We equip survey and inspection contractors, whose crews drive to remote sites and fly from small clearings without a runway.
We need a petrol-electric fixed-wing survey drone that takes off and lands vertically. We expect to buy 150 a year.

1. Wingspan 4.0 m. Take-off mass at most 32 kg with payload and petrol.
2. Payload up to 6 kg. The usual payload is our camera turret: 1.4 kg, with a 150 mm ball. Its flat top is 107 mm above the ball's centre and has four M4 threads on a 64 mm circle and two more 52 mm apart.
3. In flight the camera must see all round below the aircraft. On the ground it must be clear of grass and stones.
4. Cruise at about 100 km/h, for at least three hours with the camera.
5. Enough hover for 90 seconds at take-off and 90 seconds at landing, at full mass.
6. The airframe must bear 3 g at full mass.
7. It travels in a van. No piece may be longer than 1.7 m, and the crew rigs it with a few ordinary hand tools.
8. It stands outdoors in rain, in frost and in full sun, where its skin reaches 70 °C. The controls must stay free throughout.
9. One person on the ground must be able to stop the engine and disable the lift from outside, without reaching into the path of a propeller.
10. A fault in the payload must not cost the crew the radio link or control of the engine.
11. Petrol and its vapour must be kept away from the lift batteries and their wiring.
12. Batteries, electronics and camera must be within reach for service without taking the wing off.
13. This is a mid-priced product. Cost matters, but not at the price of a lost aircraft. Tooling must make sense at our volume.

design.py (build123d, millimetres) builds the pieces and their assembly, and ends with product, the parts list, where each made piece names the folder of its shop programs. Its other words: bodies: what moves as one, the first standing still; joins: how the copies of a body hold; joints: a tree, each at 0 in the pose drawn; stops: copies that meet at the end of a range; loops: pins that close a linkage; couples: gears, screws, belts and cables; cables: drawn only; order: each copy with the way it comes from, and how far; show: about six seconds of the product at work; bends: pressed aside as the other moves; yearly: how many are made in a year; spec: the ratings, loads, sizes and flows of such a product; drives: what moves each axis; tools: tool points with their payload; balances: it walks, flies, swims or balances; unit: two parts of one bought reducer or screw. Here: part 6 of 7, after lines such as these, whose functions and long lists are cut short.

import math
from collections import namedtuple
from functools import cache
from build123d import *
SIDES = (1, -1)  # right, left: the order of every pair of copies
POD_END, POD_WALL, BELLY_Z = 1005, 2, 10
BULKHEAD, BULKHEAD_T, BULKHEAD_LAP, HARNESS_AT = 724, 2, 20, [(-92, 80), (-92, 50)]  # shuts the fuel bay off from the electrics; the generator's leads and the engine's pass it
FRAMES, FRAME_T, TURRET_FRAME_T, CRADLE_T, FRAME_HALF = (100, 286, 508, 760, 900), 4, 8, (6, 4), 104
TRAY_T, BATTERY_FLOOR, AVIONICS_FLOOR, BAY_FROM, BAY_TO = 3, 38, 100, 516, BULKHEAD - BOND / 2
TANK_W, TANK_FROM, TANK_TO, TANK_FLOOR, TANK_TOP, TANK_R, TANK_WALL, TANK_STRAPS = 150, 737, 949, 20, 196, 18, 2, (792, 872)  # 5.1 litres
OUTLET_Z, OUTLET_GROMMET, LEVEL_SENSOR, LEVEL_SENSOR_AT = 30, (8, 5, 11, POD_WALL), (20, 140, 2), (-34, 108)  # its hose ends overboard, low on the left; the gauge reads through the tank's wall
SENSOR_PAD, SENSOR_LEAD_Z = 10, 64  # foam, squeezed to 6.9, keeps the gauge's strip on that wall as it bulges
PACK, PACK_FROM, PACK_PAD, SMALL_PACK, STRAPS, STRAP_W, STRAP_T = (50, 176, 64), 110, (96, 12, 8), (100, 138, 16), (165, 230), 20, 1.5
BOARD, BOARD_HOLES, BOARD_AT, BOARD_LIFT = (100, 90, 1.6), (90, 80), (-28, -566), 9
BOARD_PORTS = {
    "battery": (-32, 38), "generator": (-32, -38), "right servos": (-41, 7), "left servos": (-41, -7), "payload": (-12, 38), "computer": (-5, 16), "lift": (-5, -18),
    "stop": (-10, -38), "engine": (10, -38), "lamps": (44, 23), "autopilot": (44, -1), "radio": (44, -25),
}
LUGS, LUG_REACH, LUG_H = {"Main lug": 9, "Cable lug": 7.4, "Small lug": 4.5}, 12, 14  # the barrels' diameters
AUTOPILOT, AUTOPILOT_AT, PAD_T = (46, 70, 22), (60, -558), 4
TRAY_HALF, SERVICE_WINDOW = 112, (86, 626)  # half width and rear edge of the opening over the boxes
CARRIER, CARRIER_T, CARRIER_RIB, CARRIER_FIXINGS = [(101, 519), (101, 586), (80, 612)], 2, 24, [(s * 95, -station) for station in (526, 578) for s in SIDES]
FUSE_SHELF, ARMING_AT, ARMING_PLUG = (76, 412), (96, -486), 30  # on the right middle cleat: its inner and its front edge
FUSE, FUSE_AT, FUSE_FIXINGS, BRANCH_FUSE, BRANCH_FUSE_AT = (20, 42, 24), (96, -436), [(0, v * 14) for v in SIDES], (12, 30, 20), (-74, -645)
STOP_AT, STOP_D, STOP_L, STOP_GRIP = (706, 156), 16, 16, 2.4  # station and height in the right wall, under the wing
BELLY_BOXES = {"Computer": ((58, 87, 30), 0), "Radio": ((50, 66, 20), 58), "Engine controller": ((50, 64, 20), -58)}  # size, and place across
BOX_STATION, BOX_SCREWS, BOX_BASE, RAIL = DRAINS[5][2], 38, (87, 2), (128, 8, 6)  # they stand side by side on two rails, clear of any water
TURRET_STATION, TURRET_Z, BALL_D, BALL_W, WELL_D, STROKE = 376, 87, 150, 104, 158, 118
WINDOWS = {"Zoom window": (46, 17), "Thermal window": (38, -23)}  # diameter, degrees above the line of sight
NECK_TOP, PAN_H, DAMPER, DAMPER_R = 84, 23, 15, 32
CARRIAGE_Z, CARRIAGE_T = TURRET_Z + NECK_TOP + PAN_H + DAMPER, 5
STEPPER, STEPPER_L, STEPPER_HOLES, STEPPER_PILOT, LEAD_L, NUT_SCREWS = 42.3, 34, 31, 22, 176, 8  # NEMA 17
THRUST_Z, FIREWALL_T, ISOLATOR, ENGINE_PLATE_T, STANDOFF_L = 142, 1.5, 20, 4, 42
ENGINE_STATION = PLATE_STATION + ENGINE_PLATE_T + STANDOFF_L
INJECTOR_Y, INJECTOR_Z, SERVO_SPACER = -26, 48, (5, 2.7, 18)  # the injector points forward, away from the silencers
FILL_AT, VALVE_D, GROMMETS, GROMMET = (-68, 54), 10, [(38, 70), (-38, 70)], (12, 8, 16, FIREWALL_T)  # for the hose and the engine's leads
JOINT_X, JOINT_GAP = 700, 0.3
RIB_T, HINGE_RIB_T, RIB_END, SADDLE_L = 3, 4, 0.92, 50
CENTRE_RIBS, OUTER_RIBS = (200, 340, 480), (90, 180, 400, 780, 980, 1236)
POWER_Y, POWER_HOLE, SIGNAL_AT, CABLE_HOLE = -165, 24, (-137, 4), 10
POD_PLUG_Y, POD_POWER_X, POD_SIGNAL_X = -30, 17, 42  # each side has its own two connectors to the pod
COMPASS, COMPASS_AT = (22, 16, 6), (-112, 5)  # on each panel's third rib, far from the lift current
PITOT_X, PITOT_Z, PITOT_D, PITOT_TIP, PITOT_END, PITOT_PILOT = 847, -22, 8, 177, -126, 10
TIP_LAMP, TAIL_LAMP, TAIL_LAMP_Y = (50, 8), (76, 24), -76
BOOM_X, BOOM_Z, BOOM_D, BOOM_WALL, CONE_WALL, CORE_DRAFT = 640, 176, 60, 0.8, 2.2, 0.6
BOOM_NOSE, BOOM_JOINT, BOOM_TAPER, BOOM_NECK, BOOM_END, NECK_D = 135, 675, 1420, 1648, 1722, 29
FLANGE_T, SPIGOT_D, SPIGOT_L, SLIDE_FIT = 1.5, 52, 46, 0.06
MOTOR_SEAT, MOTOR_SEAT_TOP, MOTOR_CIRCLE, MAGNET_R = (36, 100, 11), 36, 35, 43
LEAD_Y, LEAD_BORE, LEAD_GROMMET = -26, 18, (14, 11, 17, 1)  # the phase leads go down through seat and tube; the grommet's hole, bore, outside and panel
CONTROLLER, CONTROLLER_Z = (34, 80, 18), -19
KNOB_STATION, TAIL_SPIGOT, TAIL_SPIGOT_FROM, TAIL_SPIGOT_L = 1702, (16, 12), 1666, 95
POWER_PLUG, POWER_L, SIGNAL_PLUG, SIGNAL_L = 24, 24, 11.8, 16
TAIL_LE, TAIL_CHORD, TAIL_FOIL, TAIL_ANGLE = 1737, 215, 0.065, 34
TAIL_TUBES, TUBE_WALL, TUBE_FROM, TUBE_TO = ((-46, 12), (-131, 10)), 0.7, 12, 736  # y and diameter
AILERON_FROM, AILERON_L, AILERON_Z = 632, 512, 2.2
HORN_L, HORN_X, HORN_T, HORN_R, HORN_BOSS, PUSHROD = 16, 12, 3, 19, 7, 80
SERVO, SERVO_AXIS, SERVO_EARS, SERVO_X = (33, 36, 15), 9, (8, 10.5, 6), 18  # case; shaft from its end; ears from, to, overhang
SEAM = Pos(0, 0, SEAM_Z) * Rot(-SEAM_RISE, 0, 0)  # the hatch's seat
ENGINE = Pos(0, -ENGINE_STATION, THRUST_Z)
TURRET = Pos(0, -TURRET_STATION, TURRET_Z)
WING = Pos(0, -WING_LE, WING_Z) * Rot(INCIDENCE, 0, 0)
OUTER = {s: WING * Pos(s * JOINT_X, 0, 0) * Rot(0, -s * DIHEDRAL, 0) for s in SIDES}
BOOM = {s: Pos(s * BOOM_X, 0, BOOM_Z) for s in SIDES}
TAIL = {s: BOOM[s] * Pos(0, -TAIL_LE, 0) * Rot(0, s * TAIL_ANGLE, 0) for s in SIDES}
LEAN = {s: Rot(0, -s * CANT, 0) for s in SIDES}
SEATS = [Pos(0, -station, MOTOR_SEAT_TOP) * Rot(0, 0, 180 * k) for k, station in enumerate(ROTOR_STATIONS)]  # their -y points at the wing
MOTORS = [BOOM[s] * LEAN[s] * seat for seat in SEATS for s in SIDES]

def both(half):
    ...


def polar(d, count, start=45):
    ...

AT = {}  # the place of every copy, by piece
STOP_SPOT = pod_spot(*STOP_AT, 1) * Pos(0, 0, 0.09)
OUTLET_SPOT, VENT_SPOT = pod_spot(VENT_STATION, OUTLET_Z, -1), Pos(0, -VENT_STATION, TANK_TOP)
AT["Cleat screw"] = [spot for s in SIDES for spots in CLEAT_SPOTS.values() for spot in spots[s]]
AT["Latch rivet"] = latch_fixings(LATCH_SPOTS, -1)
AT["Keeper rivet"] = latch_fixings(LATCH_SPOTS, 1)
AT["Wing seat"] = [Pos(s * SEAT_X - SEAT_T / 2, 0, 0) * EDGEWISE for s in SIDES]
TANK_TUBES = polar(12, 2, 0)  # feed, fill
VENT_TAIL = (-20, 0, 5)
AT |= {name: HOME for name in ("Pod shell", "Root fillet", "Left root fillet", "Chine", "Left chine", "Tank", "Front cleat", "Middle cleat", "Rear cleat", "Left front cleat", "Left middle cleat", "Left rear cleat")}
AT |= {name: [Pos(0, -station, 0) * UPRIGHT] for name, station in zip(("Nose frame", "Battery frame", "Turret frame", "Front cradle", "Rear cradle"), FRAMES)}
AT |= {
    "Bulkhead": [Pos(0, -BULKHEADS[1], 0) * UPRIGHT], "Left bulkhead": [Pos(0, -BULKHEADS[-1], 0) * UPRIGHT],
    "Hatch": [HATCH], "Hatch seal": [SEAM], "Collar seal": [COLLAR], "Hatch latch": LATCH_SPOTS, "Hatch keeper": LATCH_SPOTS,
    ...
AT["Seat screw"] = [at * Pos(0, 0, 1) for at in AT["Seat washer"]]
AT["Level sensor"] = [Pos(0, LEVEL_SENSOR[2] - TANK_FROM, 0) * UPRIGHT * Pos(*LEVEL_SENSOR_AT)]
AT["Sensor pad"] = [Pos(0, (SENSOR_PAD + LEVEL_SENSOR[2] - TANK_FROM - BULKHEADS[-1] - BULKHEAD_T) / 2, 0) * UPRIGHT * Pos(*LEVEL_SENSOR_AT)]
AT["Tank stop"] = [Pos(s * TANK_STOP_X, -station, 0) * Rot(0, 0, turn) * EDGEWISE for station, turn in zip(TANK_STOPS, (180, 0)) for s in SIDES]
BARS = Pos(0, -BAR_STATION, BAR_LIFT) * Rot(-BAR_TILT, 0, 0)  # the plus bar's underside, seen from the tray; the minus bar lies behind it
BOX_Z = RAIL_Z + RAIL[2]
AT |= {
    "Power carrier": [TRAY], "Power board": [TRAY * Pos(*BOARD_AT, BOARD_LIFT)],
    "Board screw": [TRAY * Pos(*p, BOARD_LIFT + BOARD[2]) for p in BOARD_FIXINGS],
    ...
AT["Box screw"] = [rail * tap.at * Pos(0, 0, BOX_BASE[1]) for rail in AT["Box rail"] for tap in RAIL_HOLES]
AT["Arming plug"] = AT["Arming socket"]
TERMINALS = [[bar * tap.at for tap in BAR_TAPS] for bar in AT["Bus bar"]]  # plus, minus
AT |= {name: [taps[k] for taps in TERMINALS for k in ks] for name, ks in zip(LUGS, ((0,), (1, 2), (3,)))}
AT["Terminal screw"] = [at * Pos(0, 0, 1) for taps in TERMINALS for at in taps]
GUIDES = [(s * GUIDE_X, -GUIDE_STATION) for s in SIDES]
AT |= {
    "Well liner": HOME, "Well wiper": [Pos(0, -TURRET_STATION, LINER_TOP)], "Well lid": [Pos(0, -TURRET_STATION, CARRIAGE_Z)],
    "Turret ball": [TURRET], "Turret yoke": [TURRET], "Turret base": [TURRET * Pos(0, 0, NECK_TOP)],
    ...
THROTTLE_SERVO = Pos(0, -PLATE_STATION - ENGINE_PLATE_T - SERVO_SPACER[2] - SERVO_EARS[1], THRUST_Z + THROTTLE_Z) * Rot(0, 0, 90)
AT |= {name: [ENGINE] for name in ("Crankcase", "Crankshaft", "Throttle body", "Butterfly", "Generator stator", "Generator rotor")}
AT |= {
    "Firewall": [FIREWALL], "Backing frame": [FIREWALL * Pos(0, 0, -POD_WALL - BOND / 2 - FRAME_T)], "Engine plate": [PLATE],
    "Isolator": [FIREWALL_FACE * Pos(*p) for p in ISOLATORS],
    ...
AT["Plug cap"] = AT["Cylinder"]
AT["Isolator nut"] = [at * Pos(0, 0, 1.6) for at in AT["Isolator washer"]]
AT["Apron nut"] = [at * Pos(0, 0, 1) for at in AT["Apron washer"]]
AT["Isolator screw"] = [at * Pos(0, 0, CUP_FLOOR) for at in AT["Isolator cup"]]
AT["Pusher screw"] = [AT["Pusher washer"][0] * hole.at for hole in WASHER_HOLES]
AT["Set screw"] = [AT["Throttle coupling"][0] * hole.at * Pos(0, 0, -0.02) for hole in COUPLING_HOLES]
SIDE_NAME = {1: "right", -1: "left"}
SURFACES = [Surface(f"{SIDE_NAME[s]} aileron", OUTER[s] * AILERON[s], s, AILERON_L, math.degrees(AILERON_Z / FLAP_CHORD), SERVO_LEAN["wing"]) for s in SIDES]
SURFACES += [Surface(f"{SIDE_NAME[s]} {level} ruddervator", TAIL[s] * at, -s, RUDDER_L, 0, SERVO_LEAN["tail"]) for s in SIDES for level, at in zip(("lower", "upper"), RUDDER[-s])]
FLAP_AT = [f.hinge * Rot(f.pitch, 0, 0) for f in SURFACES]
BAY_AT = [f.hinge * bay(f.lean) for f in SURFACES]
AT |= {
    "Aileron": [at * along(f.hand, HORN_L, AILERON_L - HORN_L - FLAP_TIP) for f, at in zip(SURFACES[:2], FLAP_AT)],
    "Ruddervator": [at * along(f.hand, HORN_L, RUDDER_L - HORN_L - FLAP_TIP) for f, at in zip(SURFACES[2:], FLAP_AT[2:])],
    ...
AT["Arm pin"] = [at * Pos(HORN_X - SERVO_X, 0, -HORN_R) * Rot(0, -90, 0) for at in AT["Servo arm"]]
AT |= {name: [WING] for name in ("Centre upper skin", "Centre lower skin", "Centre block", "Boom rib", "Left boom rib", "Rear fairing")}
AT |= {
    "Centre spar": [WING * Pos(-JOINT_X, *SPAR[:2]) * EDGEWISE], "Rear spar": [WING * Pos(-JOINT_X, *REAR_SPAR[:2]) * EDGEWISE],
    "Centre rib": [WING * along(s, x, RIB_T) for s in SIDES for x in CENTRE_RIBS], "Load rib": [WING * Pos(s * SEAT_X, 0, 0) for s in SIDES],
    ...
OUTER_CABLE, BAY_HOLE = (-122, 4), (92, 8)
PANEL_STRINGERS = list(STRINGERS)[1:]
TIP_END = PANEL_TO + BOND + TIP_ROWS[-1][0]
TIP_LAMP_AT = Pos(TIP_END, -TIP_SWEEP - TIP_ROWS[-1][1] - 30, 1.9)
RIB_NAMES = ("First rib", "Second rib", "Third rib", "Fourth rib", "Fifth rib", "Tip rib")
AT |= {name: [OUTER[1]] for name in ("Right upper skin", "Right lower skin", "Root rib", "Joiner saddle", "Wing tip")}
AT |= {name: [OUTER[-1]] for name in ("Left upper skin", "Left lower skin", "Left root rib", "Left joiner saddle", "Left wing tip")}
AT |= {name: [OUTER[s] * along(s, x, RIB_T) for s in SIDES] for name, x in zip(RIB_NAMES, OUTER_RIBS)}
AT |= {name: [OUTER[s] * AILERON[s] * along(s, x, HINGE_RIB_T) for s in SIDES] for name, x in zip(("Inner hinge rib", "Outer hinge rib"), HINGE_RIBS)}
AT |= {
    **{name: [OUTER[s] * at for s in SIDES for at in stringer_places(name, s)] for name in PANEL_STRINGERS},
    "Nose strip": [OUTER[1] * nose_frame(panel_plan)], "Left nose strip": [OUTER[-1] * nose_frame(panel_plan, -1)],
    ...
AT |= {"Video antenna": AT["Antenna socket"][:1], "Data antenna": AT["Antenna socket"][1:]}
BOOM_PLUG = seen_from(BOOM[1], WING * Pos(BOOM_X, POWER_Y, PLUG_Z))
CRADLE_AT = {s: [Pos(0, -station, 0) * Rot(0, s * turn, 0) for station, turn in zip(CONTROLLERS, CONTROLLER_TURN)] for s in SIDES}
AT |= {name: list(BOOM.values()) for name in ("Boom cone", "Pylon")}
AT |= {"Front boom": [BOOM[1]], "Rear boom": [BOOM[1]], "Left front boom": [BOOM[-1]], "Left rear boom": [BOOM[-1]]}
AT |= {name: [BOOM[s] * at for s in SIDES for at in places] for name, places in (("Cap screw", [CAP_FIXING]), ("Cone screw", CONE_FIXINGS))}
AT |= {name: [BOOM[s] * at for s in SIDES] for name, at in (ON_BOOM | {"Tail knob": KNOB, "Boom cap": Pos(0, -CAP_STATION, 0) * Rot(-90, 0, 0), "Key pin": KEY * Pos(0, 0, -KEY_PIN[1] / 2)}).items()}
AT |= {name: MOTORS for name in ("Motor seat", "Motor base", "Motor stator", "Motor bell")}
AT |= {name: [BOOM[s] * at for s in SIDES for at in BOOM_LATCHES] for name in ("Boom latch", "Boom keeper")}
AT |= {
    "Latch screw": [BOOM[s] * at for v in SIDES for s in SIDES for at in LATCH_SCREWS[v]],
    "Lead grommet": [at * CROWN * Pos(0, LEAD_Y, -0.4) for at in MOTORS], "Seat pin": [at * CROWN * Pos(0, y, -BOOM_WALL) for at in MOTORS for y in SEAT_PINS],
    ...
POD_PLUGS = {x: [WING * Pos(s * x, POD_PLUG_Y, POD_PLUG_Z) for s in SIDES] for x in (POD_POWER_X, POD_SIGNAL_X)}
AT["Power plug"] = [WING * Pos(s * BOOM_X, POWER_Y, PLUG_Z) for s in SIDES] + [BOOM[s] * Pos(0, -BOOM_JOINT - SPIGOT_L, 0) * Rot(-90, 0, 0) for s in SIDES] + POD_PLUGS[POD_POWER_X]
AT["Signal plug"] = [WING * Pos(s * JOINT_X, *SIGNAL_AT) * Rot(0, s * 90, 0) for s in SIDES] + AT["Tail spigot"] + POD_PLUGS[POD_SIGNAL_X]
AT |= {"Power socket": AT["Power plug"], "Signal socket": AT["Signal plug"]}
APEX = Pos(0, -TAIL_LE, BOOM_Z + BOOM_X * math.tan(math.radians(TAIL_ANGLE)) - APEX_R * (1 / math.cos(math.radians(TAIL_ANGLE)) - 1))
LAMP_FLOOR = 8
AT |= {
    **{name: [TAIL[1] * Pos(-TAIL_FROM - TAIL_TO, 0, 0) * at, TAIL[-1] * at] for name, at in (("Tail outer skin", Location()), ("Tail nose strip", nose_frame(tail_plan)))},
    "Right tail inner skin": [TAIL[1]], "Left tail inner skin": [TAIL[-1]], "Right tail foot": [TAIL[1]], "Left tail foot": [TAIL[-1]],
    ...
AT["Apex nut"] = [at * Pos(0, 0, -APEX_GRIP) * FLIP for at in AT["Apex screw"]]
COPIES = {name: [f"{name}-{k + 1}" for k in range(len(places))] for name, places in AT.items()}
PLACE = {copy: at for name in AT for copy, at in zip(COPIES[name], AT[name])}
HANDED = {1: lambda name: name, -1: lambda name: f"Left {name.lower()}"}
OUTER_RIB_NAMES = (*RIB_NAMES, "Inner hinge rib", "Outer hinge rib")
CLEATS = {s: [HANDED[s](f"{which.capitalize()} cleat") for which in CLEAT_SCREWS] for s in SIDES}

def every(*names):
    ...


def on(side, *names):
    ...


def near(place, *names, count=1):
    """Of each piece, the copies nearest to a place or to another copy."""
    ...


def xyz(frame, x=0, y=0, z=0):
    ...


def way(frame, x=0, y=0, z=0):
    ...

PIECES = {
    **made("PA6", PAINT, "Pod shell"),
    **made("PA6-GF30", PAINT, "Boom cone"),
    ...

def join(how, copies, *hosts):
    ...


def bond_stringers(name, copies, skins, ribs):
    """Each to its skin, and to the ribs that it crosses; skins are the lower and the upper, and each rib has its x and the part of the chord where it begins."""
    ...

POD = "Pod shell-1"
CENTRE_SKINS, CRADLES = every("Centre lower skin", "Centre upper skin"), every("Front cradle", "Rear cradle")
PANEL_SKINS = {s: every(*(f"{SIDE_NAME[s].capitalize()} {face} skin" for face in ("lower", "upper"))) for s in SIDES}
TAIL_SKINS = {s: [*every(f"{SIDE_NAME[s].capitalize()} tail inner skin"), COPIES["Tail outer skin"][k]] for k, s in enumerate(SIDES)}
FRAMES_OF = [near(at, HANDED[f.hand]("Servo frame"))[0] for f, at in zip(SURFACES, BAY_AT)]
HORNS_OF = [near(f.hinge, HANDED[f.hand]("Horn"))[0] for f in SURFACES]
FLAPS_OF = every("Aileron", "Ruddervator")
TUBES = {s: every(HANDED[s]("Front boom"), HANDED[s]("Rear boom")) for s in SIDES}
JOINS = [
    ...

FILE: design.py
    ["Pitot mount-1", "Left lower skin-1", "glue"], ["Pitot-1", "Pitot mount-1", "glue"],
]

for k, s in enumerate(SIDES):
    n, root, saddle, boom_rib, tip = k + 1, *(f"{HANDED[s](name)}-1" for name in ("Root rib", "Joiner saddle", "Boom rib", "Wing tip"))
    foot, (front, rear) = f"{SIDE_NAME[s].capitalize()} tail foot-1", TUBES[s]
    ribs = [*[(rib, x, 0) for rib, x in zip(on(s, *RIB_NAMES), OUTER_RIBS)], (f"Inner hinge rib-{n}", AILERON_FROM, 0.3)]
    JOINS += [
        *join("glue", [f"Power plug-{n}", f"Signal socket-{n}", f"Torque tube-{n}", *on(s, "Bolt sleeve")[2:]], boom_rib), *join("glue", on(s, "Centre rib"), f"Torque tube-{n}"),
        *[bond for name in PANEL_STRINGERS for bond in bond_stringers(name, on(s, name), PANEL_SKINS[s], ribs)], *join("glue", [*every(HANDED[s]("Nose strip")), f"Trailing strip-{n}"], *PANEL_SKINS[s]),
        *[[cap, host, "glue"] for cap, skin_copy in zip(on(s, "Spar cap"), PANEL_SKINS[s]) for host in (f"Outer spar-{n}", skin_copy)],
        [f"Compass-{n}", f"Third rib-{n}", "glue"], [f"Compass bung-{n}", PANEL_SKINS[s][0], "press"], [f"Lock insert-{n}", root, "press"],  # the insert is melted in, and drawn without its knurl
        *join("glue", [f"Signal plug-{n}", *on(s, "Joiner", "Dowel", "Outer spar")], root), *join("glue", [saddle, *on(s, *RIB_NAMES[:2])], f"Joiner-{n}"),
        *join("glue", [saddle, *on(s, *RIB_NAMES)], f"Outer spar-{n}"), *join("glue", [root, tip, *on(s, *OUTER_RIB_NAMES, "Aileron shroud")], *PANEL_SKINS[s]),
        *join("glue", on(s, "Inner hinge rib", "Outer hinge rib"), f"Aileron hinge-{n}", f"Aileron shroud-{n}"), [FRAMES_OF[k], f"Inner hinge rib-{n}", "glue"],
        [*on(s, "Green lamp", "Red lamp"), tip, "glue"], [f"Antenna socket-{n}", PANEL_SKINS[s][0], "glue"],
        *join("glue", [f"Boom spigot-{n}", f"Motor seat-{n}", f"Motor backing-{n}"], front), *join("glue", [f"Motor seat-{n + 2}", f"Motor backing-{n + 2}", *on(s, "Boom socket", "Boom ring", "Pylon")], rear),
        *join("glue", on(s, "Cone sleeve", "Tail socket"), f"Boom cone-{n}"), [f"Key pin-{n}", f"Boom spigot-{n}", "press"],
        [f"Power socket-{n}", f"Pylon-{n}", "glue"], [f"Power plug-{n + 2}", f"Boom spigot-{n}", "glue"], [f"Power socket-{n + 2}", f"Boom socket-{n}", "glue"],
        [f"Signal plug-{n + 2}", f"Tail spigot-{n}", "glue"], [f"Signal socket-{n + 2}", f"Tail socket-{n}", "glue"],
        *join("glue", on(s, "Tail spigot", "Tail spar", "Tail rear spar"), foot), *join("glue", on(s, "Tail rib"), *on(s, "Tail spar", "Tail rear spar", "Tail hinge"), *TAIL_SKINS[s]),
        *join("glue", [*on(s, "Tail shroud"), f"Tail nose strip-{n}"], *TAIL_SKINS[s]), *[[frame, rib, "glue"] for frame, rib in zip(FRAMES_OF[2 * n:], on(s, "Tail rib")[:2])],
    ]

# ================================================================ what moves

# Hatch, wings, booms and tail come off by hand or key between flights; they count as part of the airframe
AIRFRAME = "airframe"
ROTOR_NAMES = [f"{SIDE_NAME[s]} {end} rotor" for end in ("front", "rear") for s in SIDES]
ROTOR_OF, ROTOR_SENSE = ("CW rotor-1", "CCW rotor-1", "CCW rotor-2", "CW rotor-2"), (-1, 1, 1, -1)
BODIES = {  # engine and turret float on rubber; they count as fast to their mounts
    AIRFRAME: [POD], "pusher": every("Crankshaft", "Generator rotor", "Pusher", "Pusher washer", "Pusher screw"),
    "throttle": every("Butterfly", "Throttle coupling", "Set screw", "Throttle servo shaft"),
    "carriage": every("Carriage", "Well lid", "Ball bush", "Bush screw", "Lead nut", "Nut screw", "Damper", "Damper screw", "Catch sleeve", "Catch washer", "Catch screw", "Turret base"), "lead screw": every("Lead screw"),
    "yoke": every("Turret yoke"), "ball": every("Turret ball", *WINDOWS),
}
JOINTS, LOOPS, DRIVES = [], [], []


def hinge(name, base, moves, at, axis, limits=None):
    JOINTS.append({"name": name, "type": "hinge", "on": base, "moves": moves, "at": at, "axis": axis, **({"range": list(limits)} if limits else {})})


def drive(joint, fixed, moving, rated, peak, speed):
    DRIVES.append({"joint": joint, "by": [fixed, moving], "rated": rated, "peak": peak, "speed": speed})


for n, (name, at, rotor, sense) in enumerate(zip(ROTOR_NAMES, MOTORS, ROTOR_OF, ROTOR_SENSE), 1):
    BODIES[name] = [f"Motor bell-{n}", rotor, f"Rotor clamp-{n}", *near(at, "Rotor screw", count=4), *near(at, "Bell magnet", count=2)]
    hinge(name, AIRFRAME, name, xyz(at), way(at, z=sense))
    drive(name, f"Motor stator-{n}", f"Motor bell-{n}", 3, 4.2, 26400)  # hover: 2.5 N m at 3400 rpm; 70 A gives 4.2 N m, which the rotor takes up at 4400 rpm
hinge("pusher", AIRFRAME, "pusher", xyz(ENGINE), [0, 1, 0])
drive("pusher", "Crankcase-1", "Crankshaft-1", 5, 6, 45000)
hinge("throttle", AIRFRAME, "throttle", xyz(THROTTLE_SERVO), [0, 1, 0], (0, 80))
drive("throttle", "Throttle servo-1", "Throttle servo shaft-1", 0.8, 2.4, 400)
for n, (f, flap_at, bay_at) in enumerate(zip(SURFACES, FLAP_AT, BAY_AT), 1):
    arm, rod, axis = f"{f.name} arm", f"{f.name} rod", way(f.hinge, x=1)
    BODIES |= {f.name: [FLAPS_OF[n - 1], HORNS_OF[n - 1], f"Flap tip-{n}", f"Horn pin-{n}"], arm: [f"Servo arm-{n}", f"Arm pin-{n}"], rod: [f"Pushrod-{n}"]}
    hinge(f.name, AIRFRAME, f.name, xyz(f.hinge), axis, both(20 if "aileron" in f.name else 25))
    hinge(arm, AIRFRAME, arm, xyz(bay_at, f.hand * SERVO_X), axis)
    hinge(rod, arm, rod, xyz(PLACE[f"Pushrod-{n}"], y=PUSHROD), axis)  # the ball eyes move in one plane
    LOOPS.append({"between": [rod, f.name], "at": xyz(PLACE[f"Pushrod-{n}"]), "axis": axis})
    drive(f.name, f"Servo-{n}", f"Servo arm-{n}", 0.8, 2.4, 400)
JOINTS.append({"name": "turret lift", "type": "slide", "on": AIRFRAME, "moves": "carriage", "at": [*GUIDES[0], CARRIAGE_Z], "axis": [0, 0, -1], "range": [0, STROKE]})
hinge("lead screw", AIRFRAME, "lead screw", xyz(AT["Lead screw"][0]), [0, 0, 1])
hinge("pan", "carriage", "yoke", xyz(TURRET, z=NECK_TOP), [0, 0, 1], both(180))
hinge("tilt", "yoke", "ball", xyz(TURRET), [1, 0, 0], (-90, 30))
drive("turret lift", "Lift motor-1", "Lead screw-1", 150, 200, 20)
drive("pan", "Turret base-1", "Turret yoke-1", 0.3, 0.6, 120)
drive("tilt", "Turret yoke-1", "Turret ball-1", 0.2, 0.4, 120)

# ================================================================ order of assembly

UP, DOWN, FORE, AFT = [0, 0, 1], [0, 0, -1], [0, 1, 0], [0, -1, 0]


def put(copies, direction=None, travel=60, **more):
    """One step for each copy or @group."""
    return [{"put": [copy], **({"from": direction, "travel": travel} if direction else {}), **more} for copy in ([copies] if isinstance(copies, str) else copies)]


def axial(copies, travel=45, sense=1):
    """Each copy comes in along its own z: screws, nuts, rivets, plugs."""
    return [step for copy in copies for step in put(copy, way(PLACE[copy], z=sense), travel)]


def group(name, *steps):
    return [{"group": name, "steps": [step for part in steps for step in part]}]


def together(name, copies):
    """A bought unit, as it comes."""
    return group(name, [{"put": copies}])


def flap_group(n):
    f = SURFACES[n - 1]
    return group(f.name, put(FLAPS_OF[n - 1]), put(HORNS_OF[n - 1], way(f.hinge, x=-f.hand)), put(f"Flap tip-{n}", way(f.hinge, x=f.hand)))


def linkage(n):
    f, out = SURFACES[n - 1], way(BAY_AT[n - 1], z=-1)
    return [*together(f"{f.name} servo", [f"Servo-{n}", f"Servo arm-{n}"]), *put(f"@{f.name} servo", out, 40), *axial(COPIES["Lug screw"][2 * n - 2:2 * n], 25),
            *put(f"Servo cover-{n}", out, 40), *axial(COPIES["Cover screw"][4 * n - 4:4 * n], 15), *put(f"Pushrod-{n}", out, 30), *axial([f"Horn pin-{n}", f"Arm pin-{n}"], 12)]


def stringers(copies):
    """Each is laid into its notches from outside."""
    return [step for copy in copies for step in put(copy, way(PLACE[copy], y=1), 20)]


def lift_unit(n, towards):
    at, up = MOTORS[n - 1], way(MOTORS[n - 1], z=1)
    return [
        *put(f"Motor backing-{n}", path=[way(at, z=-1), [0, 150 * towards[1], 0]]), *put(f"Lead grommet-{n}", up, 10), *put([f"Controller cradle-{n}", f"Controller-{n}"], towards, 300), *axial(near(f"Controller-{n}", "Controller screw", count=2)),
        *put(f"Motor seat-{n}", up), *put(near(at, "Seat pin", "Parking magnet", count=2), up, 15),
        *together(f"motor {n}", [f"Motor base-{n}", f"Motor stator-{n}", f"Motor bell-{n}", *near(at, "Motor bearing", "Bell magnet", count=2)]), *put(f"@motor {n}", up),
        *axial(near(at, "Motor screw", count=4), 90), *put([ROTOR_OF[n - 1], f"Rotor clamp-{n}"], up, 30), *axial(near(at, "Rotor screw", count=4)),
    ]


def booms(n, s):
    front = group(f"front boom {n}", put(TUBES[s][0]), put([f"Boom spigot-{n}", f"Key pin-{n}", f"Power plug-{n + 2}"], AFT), lift_unit(n, FORE), put(f"Boom cap-{n}", FORE),
                  axial(on(s, "Cap screw", "Boom keeper"), 20), axial([c for c in on(s, "Latch screw") if PLACE[c].position.Y > -BOOM_JOINT], 20))
    cone = group(f"cone {n}", put(f"Boom cone-{n}"), put(f"Cone sleeve-{n}", FORE), put([f"Tail socket-{n}", f"Signal socket-{n + 2}"], AFT, 90))
    rear = group(f"rear boom {n}", put(TUBES[s][1]), put(on(s, "Boom ring")[::-1], FORE, 240), axial(on(s, "Ring screw"), 20), put([f"Boom socket-{n}", f"Power socket-{n + 2}"], FORE, 100),
                 put(f"Pylon-{n}", UP), axial([f"Power socket-{n}"]), lift_unit(n + 2, AFT), cone, put(f"@cone {n}", AFT), axial(on(s, "Cone screw"), 20),
                 axial(on(s, "Boom latch"), 20), axial([c for c in on(s, "Latch screw") if PLACE[c].position.Y < -BOOM_JOINT], 20))
    return [*rear, *put(f"@rear boom {n}", way(WING, z=-1)), *axial(on(s, "Front boom bolt", "Rear boom bolt"), 70), *front, *put(f"@front boom {n}", FORE, 80, aside=opened(on(s, "Boom latch")))]


def opened(latches):
    return {latch: way(PLACE[latch], z=8) for latch in latches}


def outer_wing(n, s):
    frame, (lower, upper), outward = OUTER[s], PANEL_SKINS[s], way(OUTER[s], x=s)
    hinge_way = way(SURFACES[n - 1].hinge, x=s)
    aileron = group(f"aileron bay {n}", flap_group(n), put(f"@{SURFACES[n - 1].name}"), put(f"Aileron hinge-{n}", hinge_way, 540), put(f"Outer hinge rib-{n}", hinge_way),
                    put(f"Inner hinge rib-{n}", [-v for v in hinge_way]), put([f"Aileron shroud-{n}", FRAMES_OF[n - 1]], way(frame, z=1)))
    return group(
        f"outer wing {n}", put(f"Outer spar-{n}"), put(on(s, *RIB_NAMES), way(frame, z=1)), put(f"{HANDED[s]('Root rib')}-1", way(frame, x=-s)), axial([f"Lock insert-{n}"], 15),
        put(f"{HANDED[s]('Joiner saddle')}-1", way(frame, y=-1)), put(f"Compass-{n}", outward, 20),
        put([*on(s, "Joiner", "Dowel"), f"Signal plug-{n}"], [-s, 0, 0], 220), aileron, put(f"@aileron bay {n}", way(frame, z=-1)), stringers(on(s, "Spar cap", *PANEL_STRINGERS)),
        group(f"lower skin {n}", put(lower), axial([f"Antenna socket-{n}"], 30)), put(f"@lower skin {n}", way(frame, z=-1)), put([*every(HANDED[s]("Nose strip")), f"Trailing strip-{n}", upper], way(frame, z=1)),
        put([f"{HANDED[s]('Wing tip')}-1", *on(s, "Green lamp", "Red lamp")], outward, 30), linkage(n), axial([f"Compass bung-{n}"], 10), axial(on(s, "Video antenna", "Data antenna"), 20, -1),
        *[put("Pitot mount-1", way(frame, z=-1)), put("Pitot-1", way(frame, y=1))] * (s < 0))


def tail_panel(n, s):
    frame, (inner, outer), upward_way, ribs = TAIL[s], TAIL_SKINS[s], way(TAIL[s], x=-s), on(s, "Tail rib")
    flaps = (2 * n + 1, 2 * n + 2)
    return group(
        f"tail panel {n}", put(f"{SIDE_NAME[s].capitalize()} tail foot-1"), put([f"Tail spigot-{n}", f"Signal plug-{n + 2}"], FORE), put([*on(s, "Tail spar", "Tail rear spar"), *ribs], upward_way, TUBE_TO),
        *[[*flap_group(k), *put(f"@{SURFACES[k - 1].name}", AFT, 70), *put(FRAMES_OF[k - 1], way(frame, z=-1))] for k in flaps], put(f"Tail hinge-{n}", upward_way, TUBE_TO),
        put([*on(s, "Tail shroud"), f"Tail nose strip-{n}", outer], way(frame, z=1)), put(inner, way(frame, z=-1)), *map(linkage, flaps))


def from_above(copies, *moves):
    """Through one of the pod's mouths, and then by these moves, which are listed from its place outward."""
    return put(copies, path=[*map(list, moves), [0, 0, 300]])


ENGINE_UNIT = [copy for name, piece in PIECES.items() if piece.get("bought", "").startswith("petrol engine") for copy in COPIES[name]]
ORDER = [
    *put(POD), *put(every("Skid", "Chine", "Left chine"), DOWN, 40), *[step for s in SIDES for step in put(every(HANDED[s]("Root fillet")), [s, 0, 0], 40)], *from_above("Backing frame-1", (0, 500, 0)),
    *[step for cradle, station, shift in zip(CRADLES, FRAMES[3:], (-137, 3)) for step in put(cradle, turn={"at": [40, -station, 0], "axis": UP, "angle": -90}, path=[[-40, shift, 0], [0, 0, 300]])],
    *[step for s in SIDES for step in from_above(on(s, "Wing seat"), (-45 * s, 0, 0))], *[step for copy in every("Seat washer", "Seat screw") for step in from_above(copy, way(PLACE[copy], z=18), (-PLACE[copy].position.X / 2, 0, 0))],
    *axial(every("Outlet grommet"), 10),
    *group("left bulkhead", put("Left bulkhead-1"), put(every("Harness bush", "Sensor pad", "Level sensor"), AFT, 20)), *from_above("@left bulkhead", (56, 0, 0), (0, 220, 0)), *from_above("Bulkhead-1", (-56, 0, 0), (0, 220, 0)),
    *from_above(COPIES["Tank stop"][:2], (0, 0, 20), (0, -30, 0)), *put([*COPIES["Tank stop"][2:], "Tank floor-1"], UP, 260),
    *group("firewall", put("Firewall-1"), axial(every("Firewall nut"), 10), put(every("Grommet", "Fill valve", "Fuel pump", "Ignition"), AFT), axial(every("Valve nut", "Firewall screw"))), *put("@firewall", AFT),
    *axial(every("Isolator")), *[step for s in SIDES for step in from_above(on(s, "Isolator washer", "Isolator nut"), (0, 45, 0), (-40 * s, 0, 0))],
    *axial(every("Apron screw")), *[step for copy in every("Apron washer", "Apron nut") for step in from_above(copy, (0, 30, 0), (-PLACE[copy].position.X / 2, 0, 0))],
    *put("Lead tube-1", AFT, 300), *axial(every("Stop switch")), *from_above("Switch nut-1", way(STOP_SPOT, z=-80), (0, 200, 0)),
    *group("tank", put("Tank-1"), axial(every("Tank stopper", "Vent grommet", "Vent valve"))), *put("@tank", UP, 260), *put(every("Tank strap"), in_place="tied"),
    *group("nose frame", put("Nose frame-1"), put("Battery pad-1", AFT, 10), put("Antenna shelf-1", FORE, 10), put("Satellite antenna-1", UP)), *from_above("@nose frame", (0, -120, 0)),
    *group("spreader", put("Heat spreader-1"), put(every("Box rail"), UP)), *from_above("@spreader", (0, 0, 10), (0, 120, 0)),
    *[step for s in SIDES for step in from_above(f"{CLEATS[s][2]}-1", (-50 * s, 0, 40), (0, 110, 0))],
    *group("tray", put("Avionics tray-1"), put(every("Bar stand", "Branch fuse"), UP), axial(every("Carrier nut", "Bus bar", "Bar screw"))), *from_above("@tray", (0, 0, 4), (0, 220, 0)),
    *group("fuse cleat", put("Middle cleat-1"), put(every("Lift fuse", "Arming socket"), UP), axial(every("Fuse screw"), 20)),
    *[step for s, middle in zip(SIDES, ("@fuse cleat", "Left middle cleat-1")) for step in from_above([f"{CLEATS[s][0]}-1", middle], (-60 * s, 0, 0))], *axial(every("Cleat screw"), 20),
    *group("carriage", put("Carriage-1"), put(every("Well lid", "Ball bush"), DOWN), axial(every("Bush screw")),
           together("camera", every("Turret base", "Turret yoke", "Turret ball", *WINDOWS)), group("damped camera", put("@camera"), axial(every("Damper"))), put("@damped camera", DOWN),
           axial(every("Damper screw", "Catch sleeve", "Catch washer", "Catch screw"))),
    *group("turret", put("Lift plate-1"), together("stepper", every("Lift motor", "Lead screw", "Lead nut")), put("@stepper", DOWN, 170), axial(every("Stepper screw")), put(every("Guide rod"), UP),
           put("@carriage", UP, 80), axial(every("Nut screw"), 20), put("Lift plate-2", UP), axial(every("Rod screw"), 15)),
    *group("turret frame", put("Turret frame-1"), put(every("Lift ledge"), FORE), put(every("Ledge pin"), UP), axial(COPIES["Lift screw"][2:])),
    *from_above(["Battery tray-1", "Battery frame-1"], (0, -6, 0)), *put([*every("Well liner", "Well wiper"), "@turret frame", "@turret"], UP, 300), *axial(COPIES["Lift screw"][:2]),
    *put(every(*BELLY_BOXES), UP, 250), *axial(every("Box screw"), 250), *from_above(every(*LUGS), way(BARS, z=30), (0, 70, 0)), *axial(every("Terminal screw"), 170),
    *group("deck", put("Power carrier-1"), put("Power board-1", UP), axial(every("Board screw")), put(every("Autopilot pad", "Autopilot"), path=[[0, 0, 5], [60, 0, 0]])),
    *put("@deck", UP, 170), *axial(every("Carrier screw"), 150), *put("Arming plug-1", UP, 120),
    *group("rear antenna", put("Antenna bracket-1"), put("Satellite antenna-2", UP)), *put("@rear antenna", UP, 90), *axial(every("Bracket screw"), 20),
    *put(every("Lift battery", "Avionics battery"), UP, 250), *put(every("Battery strap"), in_place="tied"),
    *axial(every("Hatch seal", "Collar seal"), 20), *axial(every("Hatch latch"), 20), *axial(every("Latch rivet"), 20),
    *group("engine", put("Engine plate-1"), together("throttle servo", every("Throttle servo", "Throttle servo shaft")), put([*every("Servo spacer"), "@throttle servo"], AFT), axial(every("Servo screw")),
           put(every("Throttle coupling", "Engine standoff"), AFT), together("engine unit", ENGINE_UNIT), put("@engine unit", AFT, 90), axial(every("Engine screw"), 70), axial(every("Set screw"), 10)),
    *put(["@engine"], AFT), *put(every("Isolator cup"), AFT, 20), *axial(every("Isolator screw"), 30), *put(every("Pusher", "Pusher washer"), AFT), *axial(every("Pusher screw")),
    *group("centre wing", put("Centre spar-1"), *[put([*on(s, "Load rib", "Centre rib"), f"{HANDED[s]('Boom rib')}-1"], [s, 0, 0], JOINT_X) for s in SIDES],
           put("Rear spar-1", [1, 0, 0], 2 * JOINT_X), *[put(on(s, "Torque tube"), [s, 0, 0], JOINT_X) for s in SIDES], axial(every("Bolt sleeve"), sense=-1), axial(every("Bolt washer")),
           axial(COPIES["Power plug"][:2], sense=-1), axial(COPIES["Signal socket"][:2]), stringers(every("Centre stringer")), put(CENTRE_SKINS[0], way(WING, z=-1)),
           put("Centre block-1", way(WING, z=1)), axial([*COPIES["Power plug"][4:], *COPIES["Signal plug"][4:]]), put(["Centre nose strip-1", "Centre trailing strip-1", CENTRE_SKINS[1], "Rear fairing-1"], way(WING, z=1)), axial(every("Lock strap", "Strap screw")),
           axial([*COPIES["Power socket"][4:], *COPIES["Signal socket"][4:]], sense=-1)),
    *put("Wing seal-1", UP, 40), *put("@centre wing", way(WING, z=1)), *axial(every("Wing bolt"), 70),
    *booms(1, 1), *booms(2, -1),
    *group("tail", put("Apex-1"), put("Tail lamp-1", UP), *[[*tail_panel(n, s), *put(f"@tail panel {n}", way(TAIL[s], x=s))] for n, s in enumerate(SIDES, 1)], axial(every("Apex screw", "Apex nut"))),
    *put("@tail", AFT, 80), *axial(every("Tail knob"), 20),
    *[step for n, s in enumerate(SIDES, 1) for step in (*outer_wing(n, s), *put(f"@outer wing {n}", [s, 0, 0], 220))], *axial(every("Lock screw"), 20),
    *group("hatch", put("Hatch-1"), axial(every("Hatch keeper", "Keeper rivet"), 20)), *put("@hatch", way(SEAM, z=1), 120, aside=opened(every("Hatch latch"))),
]

# ================================================================ cables and hoses
# Lift, 44 V, 100 A in hover (113 A at the 32 kg limit) and 220 A for seconds: two packs in series > 125 A fuse > arming plug > bus bars, all in 16 mm2 > for each side one wing connector and 10 mm2
#   > 6 mm2 to each of four 80 A controllers > three leads of 12 AWG to each motor. All are silicone leads for 200 C, plus and minus run together, and none enters the fuel bay.
#   The autopilot commands and brakes the controllers. A 10 A fuse at the plus bar feeds its battery monitor and the engine's starter stage (7 A).
#   With the ignition off, the starter stage turns the pusher level by the Hall sensors, and holds it so for landing and take-off.
# Main, 14.8 V, 19 A peak, 2.5 mm2: avionics pack and generator (through the engine controller's regulator) > power board, each fused 25 A. Every branch has its own fuse there.
#   The starter-generator has three cores of 2.5 mm2 (29 A while it cranks, 12 A while it charges), in a sealed tube of their own through the fuel bay.
# Payload, 14.8 V, three fuses: power board > turret with its pan and tilt drives and encoders (2 A of 5); > computer (1.5 A of 3); > lift stepper's driver (1.7 A of 3).
# Engine, 14.8 V, fused 5 A: power board > stop switch > engine controller > ignition, injector, pump, throttle servo and the tank's level sensor.
# Commands: radio, engine controller and lift stepper (step, direction, stall) each have their own lead to the autopilot. The computer has only the turret's video
#   and hands it to the radio: if it or the payload fails, link, throttle, engine stop, pusher parking and turret lift still work.
# Servos, 14.8 V, 4.5 A a side with all stalled, each side fused 5 A: power board > autopilot's two servo rails > looms > servos, each with plus, minus and command.
# Lamps, 8 V, 1.5 A of 3: power board > autopilot > looms > three lamps, the pitot's heater and sensor, and both compasses.
# Avionics, 5 V, a converter each: power board > autopilot with both satellite antennas (1 A); power board > radio (1.5 A) > both rod antennas.
# A power connector's small contacts: two controller commands, enable, two ruddervator commands, servo plus and minus, beacon (8 of 10).
# A wing's signal connector: aileron command, servo plus and minus, 8 V, and the CAN pair of compass and pitot (6 of 8), with the antenna's coaxial.
# Stop: one pole of the switch opens the engine's rail, the other the lift controllers' enable line. Pulling the arming plug takes their power away.

RED, WHITE, SHEATH, HOSE = "#b3261e rubber", "white rubber", "black rubber", "#d9b44a rubber"
CABLES = []


def cable(d, finish, *corners, carried=0):
    """Straight runs between corners, each rounded to a little over three diameters. The last points may ride on the carriage."""
    points = [Vector(*p) for p in corners]
    runs = [(b - a).normalized() for a, b in zip(points, points[1:])]
    through = [(points[0], runs[0])]
    for corner, before, after in zip(points[1:], runs, runs[1:]):
        reach = max(3.3 * d * math.tan(math.radians(before.get_angle(after) / 2)), 1)
        through += [(corner - before * reach, before), (corner + after * reach, after)]
    through.append((points[-1], runs[-1]))
    CABLES.append({"d": d, "finish": finish, "through": [["carriage" if k >= len(through) - carried else AIRFRAME, [round(v, 2) for v in p], [round(v, 4) for v in run]] for k, (p, run) in enumerate(through)]})


def cores(d, finishes, *corners, apart=UP):
    """Single cores, one beside the other."""
    for k, finish in enumerate(finishes):
        cable(d, finish, *[Vector(*p) + Vector(*apart) * (d * (k - (len(finishes) - 1) / 2)) for p in corners])


def servo_lead(*corners, apart=UP):
    """Plus, minus and command."""
    cores(1.4, (RED, SHEATH, WHITE), *corners, apart=apart)


def seen(frame, *points, side=1):
    return [xyz(frame, side * x, y, z) for x, y, z in points]


def port(name, height):
    """From a socket on the power board, straight up."""
    x, y = BOARD_AT[0] + BOARD_PORTS[name][0], BOARD_AT[1] + BOARD_PORTS[name][1]
    return (x, y, AVIONICS_FLOOR + TRAY_T + BOARD_LIFT + BOARD[2]), (x, y, height)


def lug(bar, k, reach):
    """From a lug on the plus bar (0) or the minus bar (1), straight out of its barrel."""
    return seen(TERMINALS[bar][k], (0, -LUG_REACH, LUG_H), (0, -LUG_REACH, LUG_H + reach))


def pilot(x, station, height):
    """From a socket on the autopilot, straight up."""
    return (x, -station, PILOT_TOP), (x, -station, height)


def down_to(name, x, at, height):
    """From a height above the deck, down behind it at x, and forward to a socket on top of a box."""
    size, middle = BELLY_BOXES[name]
    u, y, top, behind = middle + at[0], at[1] - BOX_STATION, BOX_Z + size[2], -(CARRIER[-1][1] + SERVICE_WINDOW[1]) / 2
    return (x, behind, height), (x, behind, top + 18), (u, y, top + 18), (u, y, top)


def slack(ys, xs, zs):
    """A flat turn of spare lead in a boom: on to the first y, back along the second z to the other, and on again in a second lane."""
    return (xs[0], ys[0], zs[0]), (xs[0], ys[0], zs[1]), (xs[1], ys[1], zs[1]), (xs[1], ys[1], zs[0])


def to_servo(n):
    """Over a servo's frame, and back into its lead's notch."""
    return seen(BAY_AT[n - 1], (2, 15, 11), (72, 15, 11), (72, -9, 2), (SERVO_X + SERVO[0], -9, 2), side=SURFACES[n - 1].hand)


# In the pod: the lift current
PACK_TOP, PILOT_TOP, BOX_TOP = BATTERY_FLOOR + TRAY_T + PACK[2], AVIONICS_FLOOR + TRAY_T + CARRIER_T + PAD_T + AUTOPILOT[2], {name: BOX_Z + size[2] for name, (size, _) in BELLY_BOXES.items()}
cable(8, RED, (27, -118, PACK_TOP), (27, -118, 134), (-27, -118, 134), (-27, -118, PACK_TOP))  # the series link lies open under the hatch
cable(8, RED, (40, -138, PACK_TOP), (40, -138, 134), (84, -215, 134), (FUSE_AT[0], -370, 112), (FUSE_AT[0], FUSE_AT[1] + FUSE[1] / 2, 112))
cable(8, RED, (FUSE_AT[0], FUSE_AT[1] - FUSE[1] / 2, 112), (ARMING_AT[0], ARMING_AT[1] + ARMING_PLUG / 2, 112))
for finish, bar, z, x, *start in (
    (RED, 0, 112, 114, xyz(AT["Arming socket"][0] * Rot(0, 0, -45), ARMING_PLUG / 2, 0, -9)),
    (SHEATH, 1, 121, 110, (-40, -138, PACK_TOP), (-40, -138, 143), (40, -150, 143), (84, -215, 143), (118, -390, 121)),
):  # outboard of the deck, so that it lifts out past them
    end, bend = lug(bar, 0, 28)
    cable(8, finish, *start, (118, -FRAMES[2], z), (118, -560, z), (x, *bend[1:]), bend, end)

for k, s in enumerate(SIDES, 1):  # the wing's leads have a bight, so that it lifts far enough to unplug them
    socket = POD_PLUGS[POD_POWER_X][k - 1]
    for bar, finish, dx, reach, out, turn, height in ((0, RED, -4, 42, 80, 622, 191), (1, SHEATH, 4, 52, 68, 620, 204)):
        x, y, z = xyz(socket, s * dx, 11.3, -15)
        cable(6, finish, *lug(bar, k, reach), (s * out, -turn, height), (s * out, y + 22, height), (x, y + 22, z), (x, y, z))
    x, y, z = xyz(socket, 0, 0, -POWER_L)
    cable(3, SHEATH, *pilot(64 + 2 * s, 588, 146 + 2 * s), (64 + 2 * s, y, 146 + 2 * s), (x, y, 146 + 2 * s), (x, y, z))
    x, y, z = xyz(POD_PLUGS[POD_SIGNAL_X][k - 1], 0, 0, -SIGNAL_L)
    cable(3, SHEATH, *pilot(72 + 2 * s, 588, 146 + 2 * s), (72 + 2 * s, y - 3, 146 + 2 * s), (x, y - 3, 146 + 2 * s), (x, y - 3, z))
    cable(2, SHEATH, (x, y + 3, z), (x, y + 3, 130 + s), (78 + s, y + 3, 130 + s), *down_to("Radio", 78 + s, (19 + 2 * s, -24), 130 + s))  # coaxial
BRANCH_IN, BRANCH_OUT = (xyz(AT["Branch fuse"][0], 0, v * 9, BRANCH_FUSE[2]) for v in SIDES)
cable(3, RED, *lug(0, 3, 14), (*BRANCH_IN[:2], 148), BRANCH_IN)
for finish, start, dx in ((RED, (BRANCH_OUT, (*BRANCH_OUT[:2], 156)), -1), (SHEATH, lug(1, 3, 10), 1)):
    cable(2, finish, *start, (-56, -606, 158 + dx), *pilot(44 + dx, 590, 158 + dx)[::-1])  # battery monitor
    cable(2, finish, *start, *down_to("Engine controller", dx - 66, (dx - 8, -24), 152))  # starter stage

# In the pod: the rest. All plugs look up, where the hatch is
cores(3.5, (RED, SHEATH), (-50, -256, 114), (-80, -256, 114), (-112, -300, 132), (-116, -500, 132), (-116, -528, 132), *port("battery", 132)[::-1], apart=(0.6, -0.6, 0.53))
cores(3.5, (RED, SHEATH), *port("generator", 134), *down_to("Engine controller", -79, (-19, -20), 134), apart=(0.6, -0.6, 0.53))
for name, z, end in (("lamps", 141, (44, 540)), ("autopilot", 141, (44, 567)), ("right servos", 146, (52, 572)), ("left servos", 146, (52, 581))):
    cable(3, SHEATH, *port(name, z), *pilot(*end, z)[::-1])
cable(2, SHEATH, *seen(STOP_SPOT, (4, 0, -STOP_L), (4, 0, -STOP_L - 12)), (84, -690, 142), *pilot(79, 588, 142)[::-1])
cable(3, SHEATH, *port("stop", 136), (-58, -622, 136), (-58, -698, 136), (70, -714, 138), *seen(STOP_SPOT, (0, 0, -STOP_L - 20), (0, 0, -STOP_L)))
for name, box, x, at, z in (("radio", "Radio", 34, (-16, -24), 128), ("engine", "Engine controller", -34, (18, -24), 128), ("computer", "Computer", -8, (-14, -26), 132)):
    cable(3, SHEATH, *port(name, z), *down_to(box, x, at, z))
for box, x, at, end in (("Radio", 56, (-2, -24), (56, 590)), ("Computer", 22, (14, -26), (50, 590)), ("Engine controller", -46, (8, -24), (40, 585))):  # data
    cable(2, SHEATH, *pilot(*end, 150), *down_to(box, x, at, 150))
cable(2, SHEATH, (22, -550, BOX_TOP["Computer"]), (22, -550, 62), (44, -550, 62), (44, -550, BOX_TOP["Radio"]))  # video
cable(2, SHEATH, (-24, -73, 110), (-62, -73, 110), (-62, -120, 110), (-116, -300, 141), (-116, -523, 141), (-90, -523, 162), *pilot(52, 528, 162)[::-1])
x, y, z = xyz(AT["Satellite antenna"][1], 24, 0, 5)
cable(2, SHEATH, (x, y, z), *pilot(68, -y, z)[::-1])
for d, start, x, y in ((3, (*port("lift", 152), (-76, -560, 140)), -76, -494), (2, (*pilot(44, 532, 154), (-81, -532, 140)), -81, -490)):  # stepper: power, commands
    cable(d, SHEATH, *start, (x, y, 136), (x, y, 28), (-STEPPER / 2, y, 28))
for dy, *start in (
    (-1.6, *port("payload", 126), (-88, -528, 126), (-88, -490, 126)),
    (1.6, (-20, -535, BOX_TOP["Computer"]), (-20, -535, 72), (-70, -535, 72), (-70, -480, 72)),
):  # turret: power, video and commands
    x, y = dy - 104, dy - TURRET_STATION
    cable(3, SHEATH, *start, (x, -450, 110), (x, -400, 110), (x, -330, 122), (x + 6, dy - 322, 168), (-82, dy - 352, 223), (0, y, 223), (0, y, TURRET_Z + NECK_TOP + PAN_H), carried=5)

# To the engine, through the bulkhead and the cradles
FACE_Y, GAP_Y, BOX_BACK = -POD_END - FIREWALL_T, 2.5 - ENGINE_STATION, -BOX_STATION - BELLY_BOXES["Engine controller"][0][1] / 2  # the gap lies between crankcase and generator


def aft(k, x, dx, dz):
    """From the engine controller's back, through the bulkhead and both cradles, to the firewall: the generator's leads (0) in their tube, the engine's (1) through a bush and a grommet."""
    (bush_x, bush_z), (grommet_x, grommet_z) = HARNESS_AT[k], (HARNESS_AT[0], GROMMETS[1])[k]
    return [(u + dx, y, z + dz) for u, y, z in ((x, BOX_BACK, 30), (x, -650, 30), (bush_x, 20 - BULKHEAD, bush_z), (bush_x, -920, bush_z), (grommet_x, -985, grommet_z))]


for k, (dx, dz) in enumerate(polar(4.1, 3, -120)):  # starter and generator
    z = THRUST_Z + 3.5 * (k - 1)
    cable(3.5, SHEATH, *aft(0, -73, dx, dz), (HARNESS_AT[0][0] + dx, dz - 1040, HARNESS_AT[0][1] + dz), (HARNESS_AT[0][0] + dx, dz - 1040, z), (-62, GAP_Y, z), (-14.5, GAP_Y, z))
for (dx, dz), tail in zip(polar(4.4, 5), (
    [(-4, -1064, 72), (0, GAP_Y, 90), (0, GAP_Y, THRUST_Z - 15)],  # its Hall sensors, which also time the spark
    [(-24, -1020, 110), (-12, -1020, 205), (0, -1020, 205), (0, THROTTLE_SERVO.position.Y + SERVO[0], 205)],  # throttle servo
    [(-28, -1022, 110), (-5, -1022, 188), (-5, -ENGINE_STATION + INJECTOR_Y - 5, 188)],  # injector
    [(-40, FACE_Y - 24, 34), (-20, FACE_Y - 24, 34)],  # pump
    [(-30, -1060, 66), (60, -1060, 66), (60, FACE_Y - 22, 66)],  # ignition
)):
    cable(1.5, SHEATH, *aft(1, -44, dx, dz), (GROMMETS[1][0] + dx, FACE_Y - 10, GROMMETS[1][1] + dz), *tail)
x, y, z = xyz(AT["Level sensor"][0], -LEVEL_SENSOR[0] / 2, SENSOR_LEAD_Z - LEVEL_SENSOR_AT[1], LEVEL_SENSOR[2] / 2)
cable(1.5, SHEATH, *aft(1, -44, 0, 0)[:3], (HARNESS_AT[1][0], y, HARNESS_AT[1][1]), (x - 20, y, z), (x, y, z))
for s, x, z, y in ((1, 75, 56, -1062), (-1, 62, 48, -1072)):
    cap = xyz(AT["Plug cap"][s < 0], 120, 0, -46)
    cable(5, SHEATH, (x, FACE_Y - 22, z), (x, y, z), (*cap[:2], 56), cap)

# Petrol. The hoses go on the firewall first, and are clipped to the stopper in the tank's mouth
FEED, FILL = (seen(AT["Tank stopper"][0], (x, y, 8), (x, y, 25), (x, y, -30), (x, y, -58)) for x, y in TANK_TUBES)  # outside, then inside the tank
PUMP_Y = FACE_Y - 30
cable(5, HOSE, *FEED[:2], (20, -990, 124), (38, -975, 98), (38, -975, 70), (38, -1013, 70), (46, PUMP_Y, 58), (22, PUMP_Y, 58))
cable(5, HOSE, *FILL[:2], (-22, -990, 124), (-46, -970, 90), *seen(AT["Fill valve"][0], (0, 0, -36), (0, 0, -18)))
x, y, z = xyz(VENT_SPOT, *VENT_TAIL)
cable(5, HOSE, (x, y, z), (-TANK_W / 2 - 3, y, z), (-TANK_W / 2 - 3, y, 46), *seen(OUTLET_SPOT, (0, 0, -14), (0, 0, 6)))  # the vent rises above the tank, and ends overboard 180 ahead of the ignition
for tube in (FEED, FILL):  # weighted ends on the tank's floor
    cable(5, HOSE, *tube[2:], (tube[2][0], -880, TANK_FLOOR + 6), (tube[2][0], -830, TANK_FLOOR + 5))
INJECTOR = xyz(ENGINE, 0, INJECTOR_Y, INJECTOR_Z)
cable(5, HOSE, (-22, PUMP_Y, 58), (-49, PUMP_Y, 58), (-49, -1015, 84), (0, -1015, 150), (0, -1015, INJECTOR[2]), INJECTOR)  # it rises on the cool side of the engine plate

for n, s in enumerate(SIDES, 1):
    # Through the centre wing: aft under the spar, and then outward
    for finish, dy in ((RED, 4), (SHEATH, -4)):
        x, y = POD_POWER_X + dy, POWER_Y + dy
        cable(6, finish, *seen(WING, (x, POD_PLUG_Y - 11.3, -2), (x, -56, -2), (x, -88, -6), (x, y, -6), (66, y, 3), (BOOM_X - 60, y, 3), (BOOM_X - 11.3, y, -3), side=s))
    cable(4, SHEATH, *seen(WING, (POD_POWER_X + 9, POD_PLUG_Y - 8, 5), (30, -88, -6), (30, POWER_Y + 14, -6), (66, POWER_Y, 12), (BOOM_X - 60, POWER_Y, 12), (BOOM_X - POWER_PLUG / 2, POWER_Y, 4), side=s))
    cable(4, SHEATH, *seen(WING, (POD_SIGNAL_X, POD_PLUG_Y - SIGNAL_PLUG / 2, -1), (POD_SIGNAL_X, -88, -6), (POD_SIGNAL_X, SIGNAL_AT[0], -6), (70, *SIGNAL_AT), (JOINT_X - SIGNAL_L, *SIGNAL_AT), side=s))
    # Along the booms. Each lead has a turn of slack, which lets its controller, connector or cone come right out of the tube
    joint = -BOOM_JOINT - SPIGOT_L
    for finish, d, x, lane, aside in ((RED, 5, -4, -13, -2.9), (SHEATH, 5, 4, -8, 2.9), (SHEATH, 2, 0, -4, 7.2)):
        lift = 5 * (x == 0)
        fore, back = (xyz(BOOM_PLUG, x, v * math.sqrt(POWER_PLUG**2 / 4 - x**2), lift - 16) for v in SIDES)
        turns = [(u + aside / 2, -station, z + 0.87 * aside) for u, station, z in ((0, 758, 15), (17, 758, -14), (17, 820, -14), (-17, 820, -14), (-17, 785, -14))]
        cable(d, finish, *seen(BOOM[s], fore, *turns, (x, joint - POWER_L - 10, lift), (x, joint - POWER_L, lift)))
        for v, at, starts in zip(SIDES, CRADLE_AT[s], ([(x, joint + POWER_L, lift), (x, -680, lift)], [back, (x, -872, 8), (x, -920, 8)])):
            turn = slack((-v * 50, -v * 230), (lane, lane + 14), (-15, 18.5))
            cable(d, finish, *seen(BOOM[s], *starts, *seen(at, (lane, -v * 200, -15), *turn, (lane + 14, -v * CONTROLLER[1] / 2, -15))))
    for v, at, seat in zip(SIDES, CRADLE_AT[s], SEATS):
        for k, (dx, dy) in enumerate(polar(4.9, 3, 90)):  # three phases of 12 AWG
            lane, end = 4.3 * k - 11, xyz(at, 5 * (k - 1), v * CONTROLLER[1] / 2, -9)
            top, low = seen(LEAN[s] * seat, (dx, LEAD_Y + dy, 0), (dx, LEAD_Y + dy, -18 - MOTOR_SEAT_TOP))
            cable(4.2, SHEATH, *seen(BOOM[s], top, low, *slack((end[1] + v * 14, end[1] + v * 50), (lane, lane + 13), (-18, 18)), end))
    cable(4, SHEATH, *seen(BOOM[s], xyz(BOOM_PLUG, 9, -8, -16), (12, -872, 10), (13, -900, 8), (21, -940, 4), (21, -1380, 4), (8, -1420, -13.5), *slack((-1505, -1400), (8, -4), (-13.5, 13.5)), (-4, -1500, -13.5), (0, -1560, 0), (0, SIGNAL_L - TAIL_SPIGOT_FROM, 0)))
    # In the tail
    plug_y, rise = TAIL_LE - TAIL_SPIGOT_FROM - SIGNAL_L, [(0, -68, 0), (24, -68, 5)]
    servo_lead(*seen(TAIL[s], (0, plug_y, -2), *rise, side=-s), *to_servo(2 * n + 1), apart=way(TAIL[s], z=1))
    servo_lead(*seen(TAIL[s], (-2, plug_y, 1), (-2, -72, 1), (24, -72, 7), (110, -74, 7), side=-s), *to_servo(2 * n + 2), apart=way(TAIL[s], z=1))
    # In the outer wing
    start, along_ribs = xyz(WING, s * (JOINT_X + SIGNAL_L), *SIGNAL_AT), lambda dy, dz, *xs: seen(OUTER[s], *[(x, SIGNAL_AT[0] + dy, SIGNAL_AT[1] + dz) for x in xs], side=s)
    bay_hole = lambda dy, dz, *xs: seen(SURFACES[n - 1].hinge, *[(x, BAY_HOLE[0] + dy, BAY_HOLE[1] + dz) for x in xs], side=s)
    servo_lead(start, *along_ribs(-2, 0, 60, 420), *bay_hole(-2, 0, -24, 2), *to_servo(n)[1:])
    run = [start, *along_ribs(2, 0, 60, 420), *bay_hole(2, 0, -24, 66), *seen(OUTER[s], (740, *OUTER_CABLE), (800, *OUTER_CABLE), side=s)]
    cable(2, SHEATH, *run, *seen(OUTER[s], (1000, *OUTER_CABLE), side=s), *seen(SURFACES[n - 1].hinge, (AILERON_L - 10, 50, 2), (AILERON_L + 16, 50, 2), side=s),
          *seen(OUTER[s], (1225, *OUTER_CABLE), (1246, *OUTER_CABLE), (1264, TIP_LAMP_AT.position.Y, 1.9), (TIP_END - 6, TIP_LAMP_AT.position.Y, 1.9), side=s))
    cable(2, SHEATH, *run, *seen(AT["Antenna socket"][n - 1], (-s * 30, 4, 15), (0, 0, 15), (0, 0, 7)))
    cable(2, SHEATH, start, *along_ribs(0, 2.5, 60, 424), *seen(OUTER[s], (424, *COMPASS_AT), (OUTER_RIBS[2] + RIB_T + COMPASS[2], *COMPASS_AT), side=s))
cable(1.5, SHEATH, *run, *seen(OUTER[-1], (PITOT_X, PITOT_END - 9, 4), (PITOT_X, PITOT_END - 9, PITOT_Z), (PITOT_X, PITOT_END, PITOT_Z), side=-1))
cable(2, SHEATH, *seen(TAIL[-1], (2, plug_y, 1), (2, -64, 1), (24, -64, 7), (720, -70, 6)), *seen(APEX, (-16, TAIL_LAMP_Y, -4), (0, TAIL_LAMP_Y, -2), (0, TAIL_LAMP_Y, LAMP_FLOOR)))
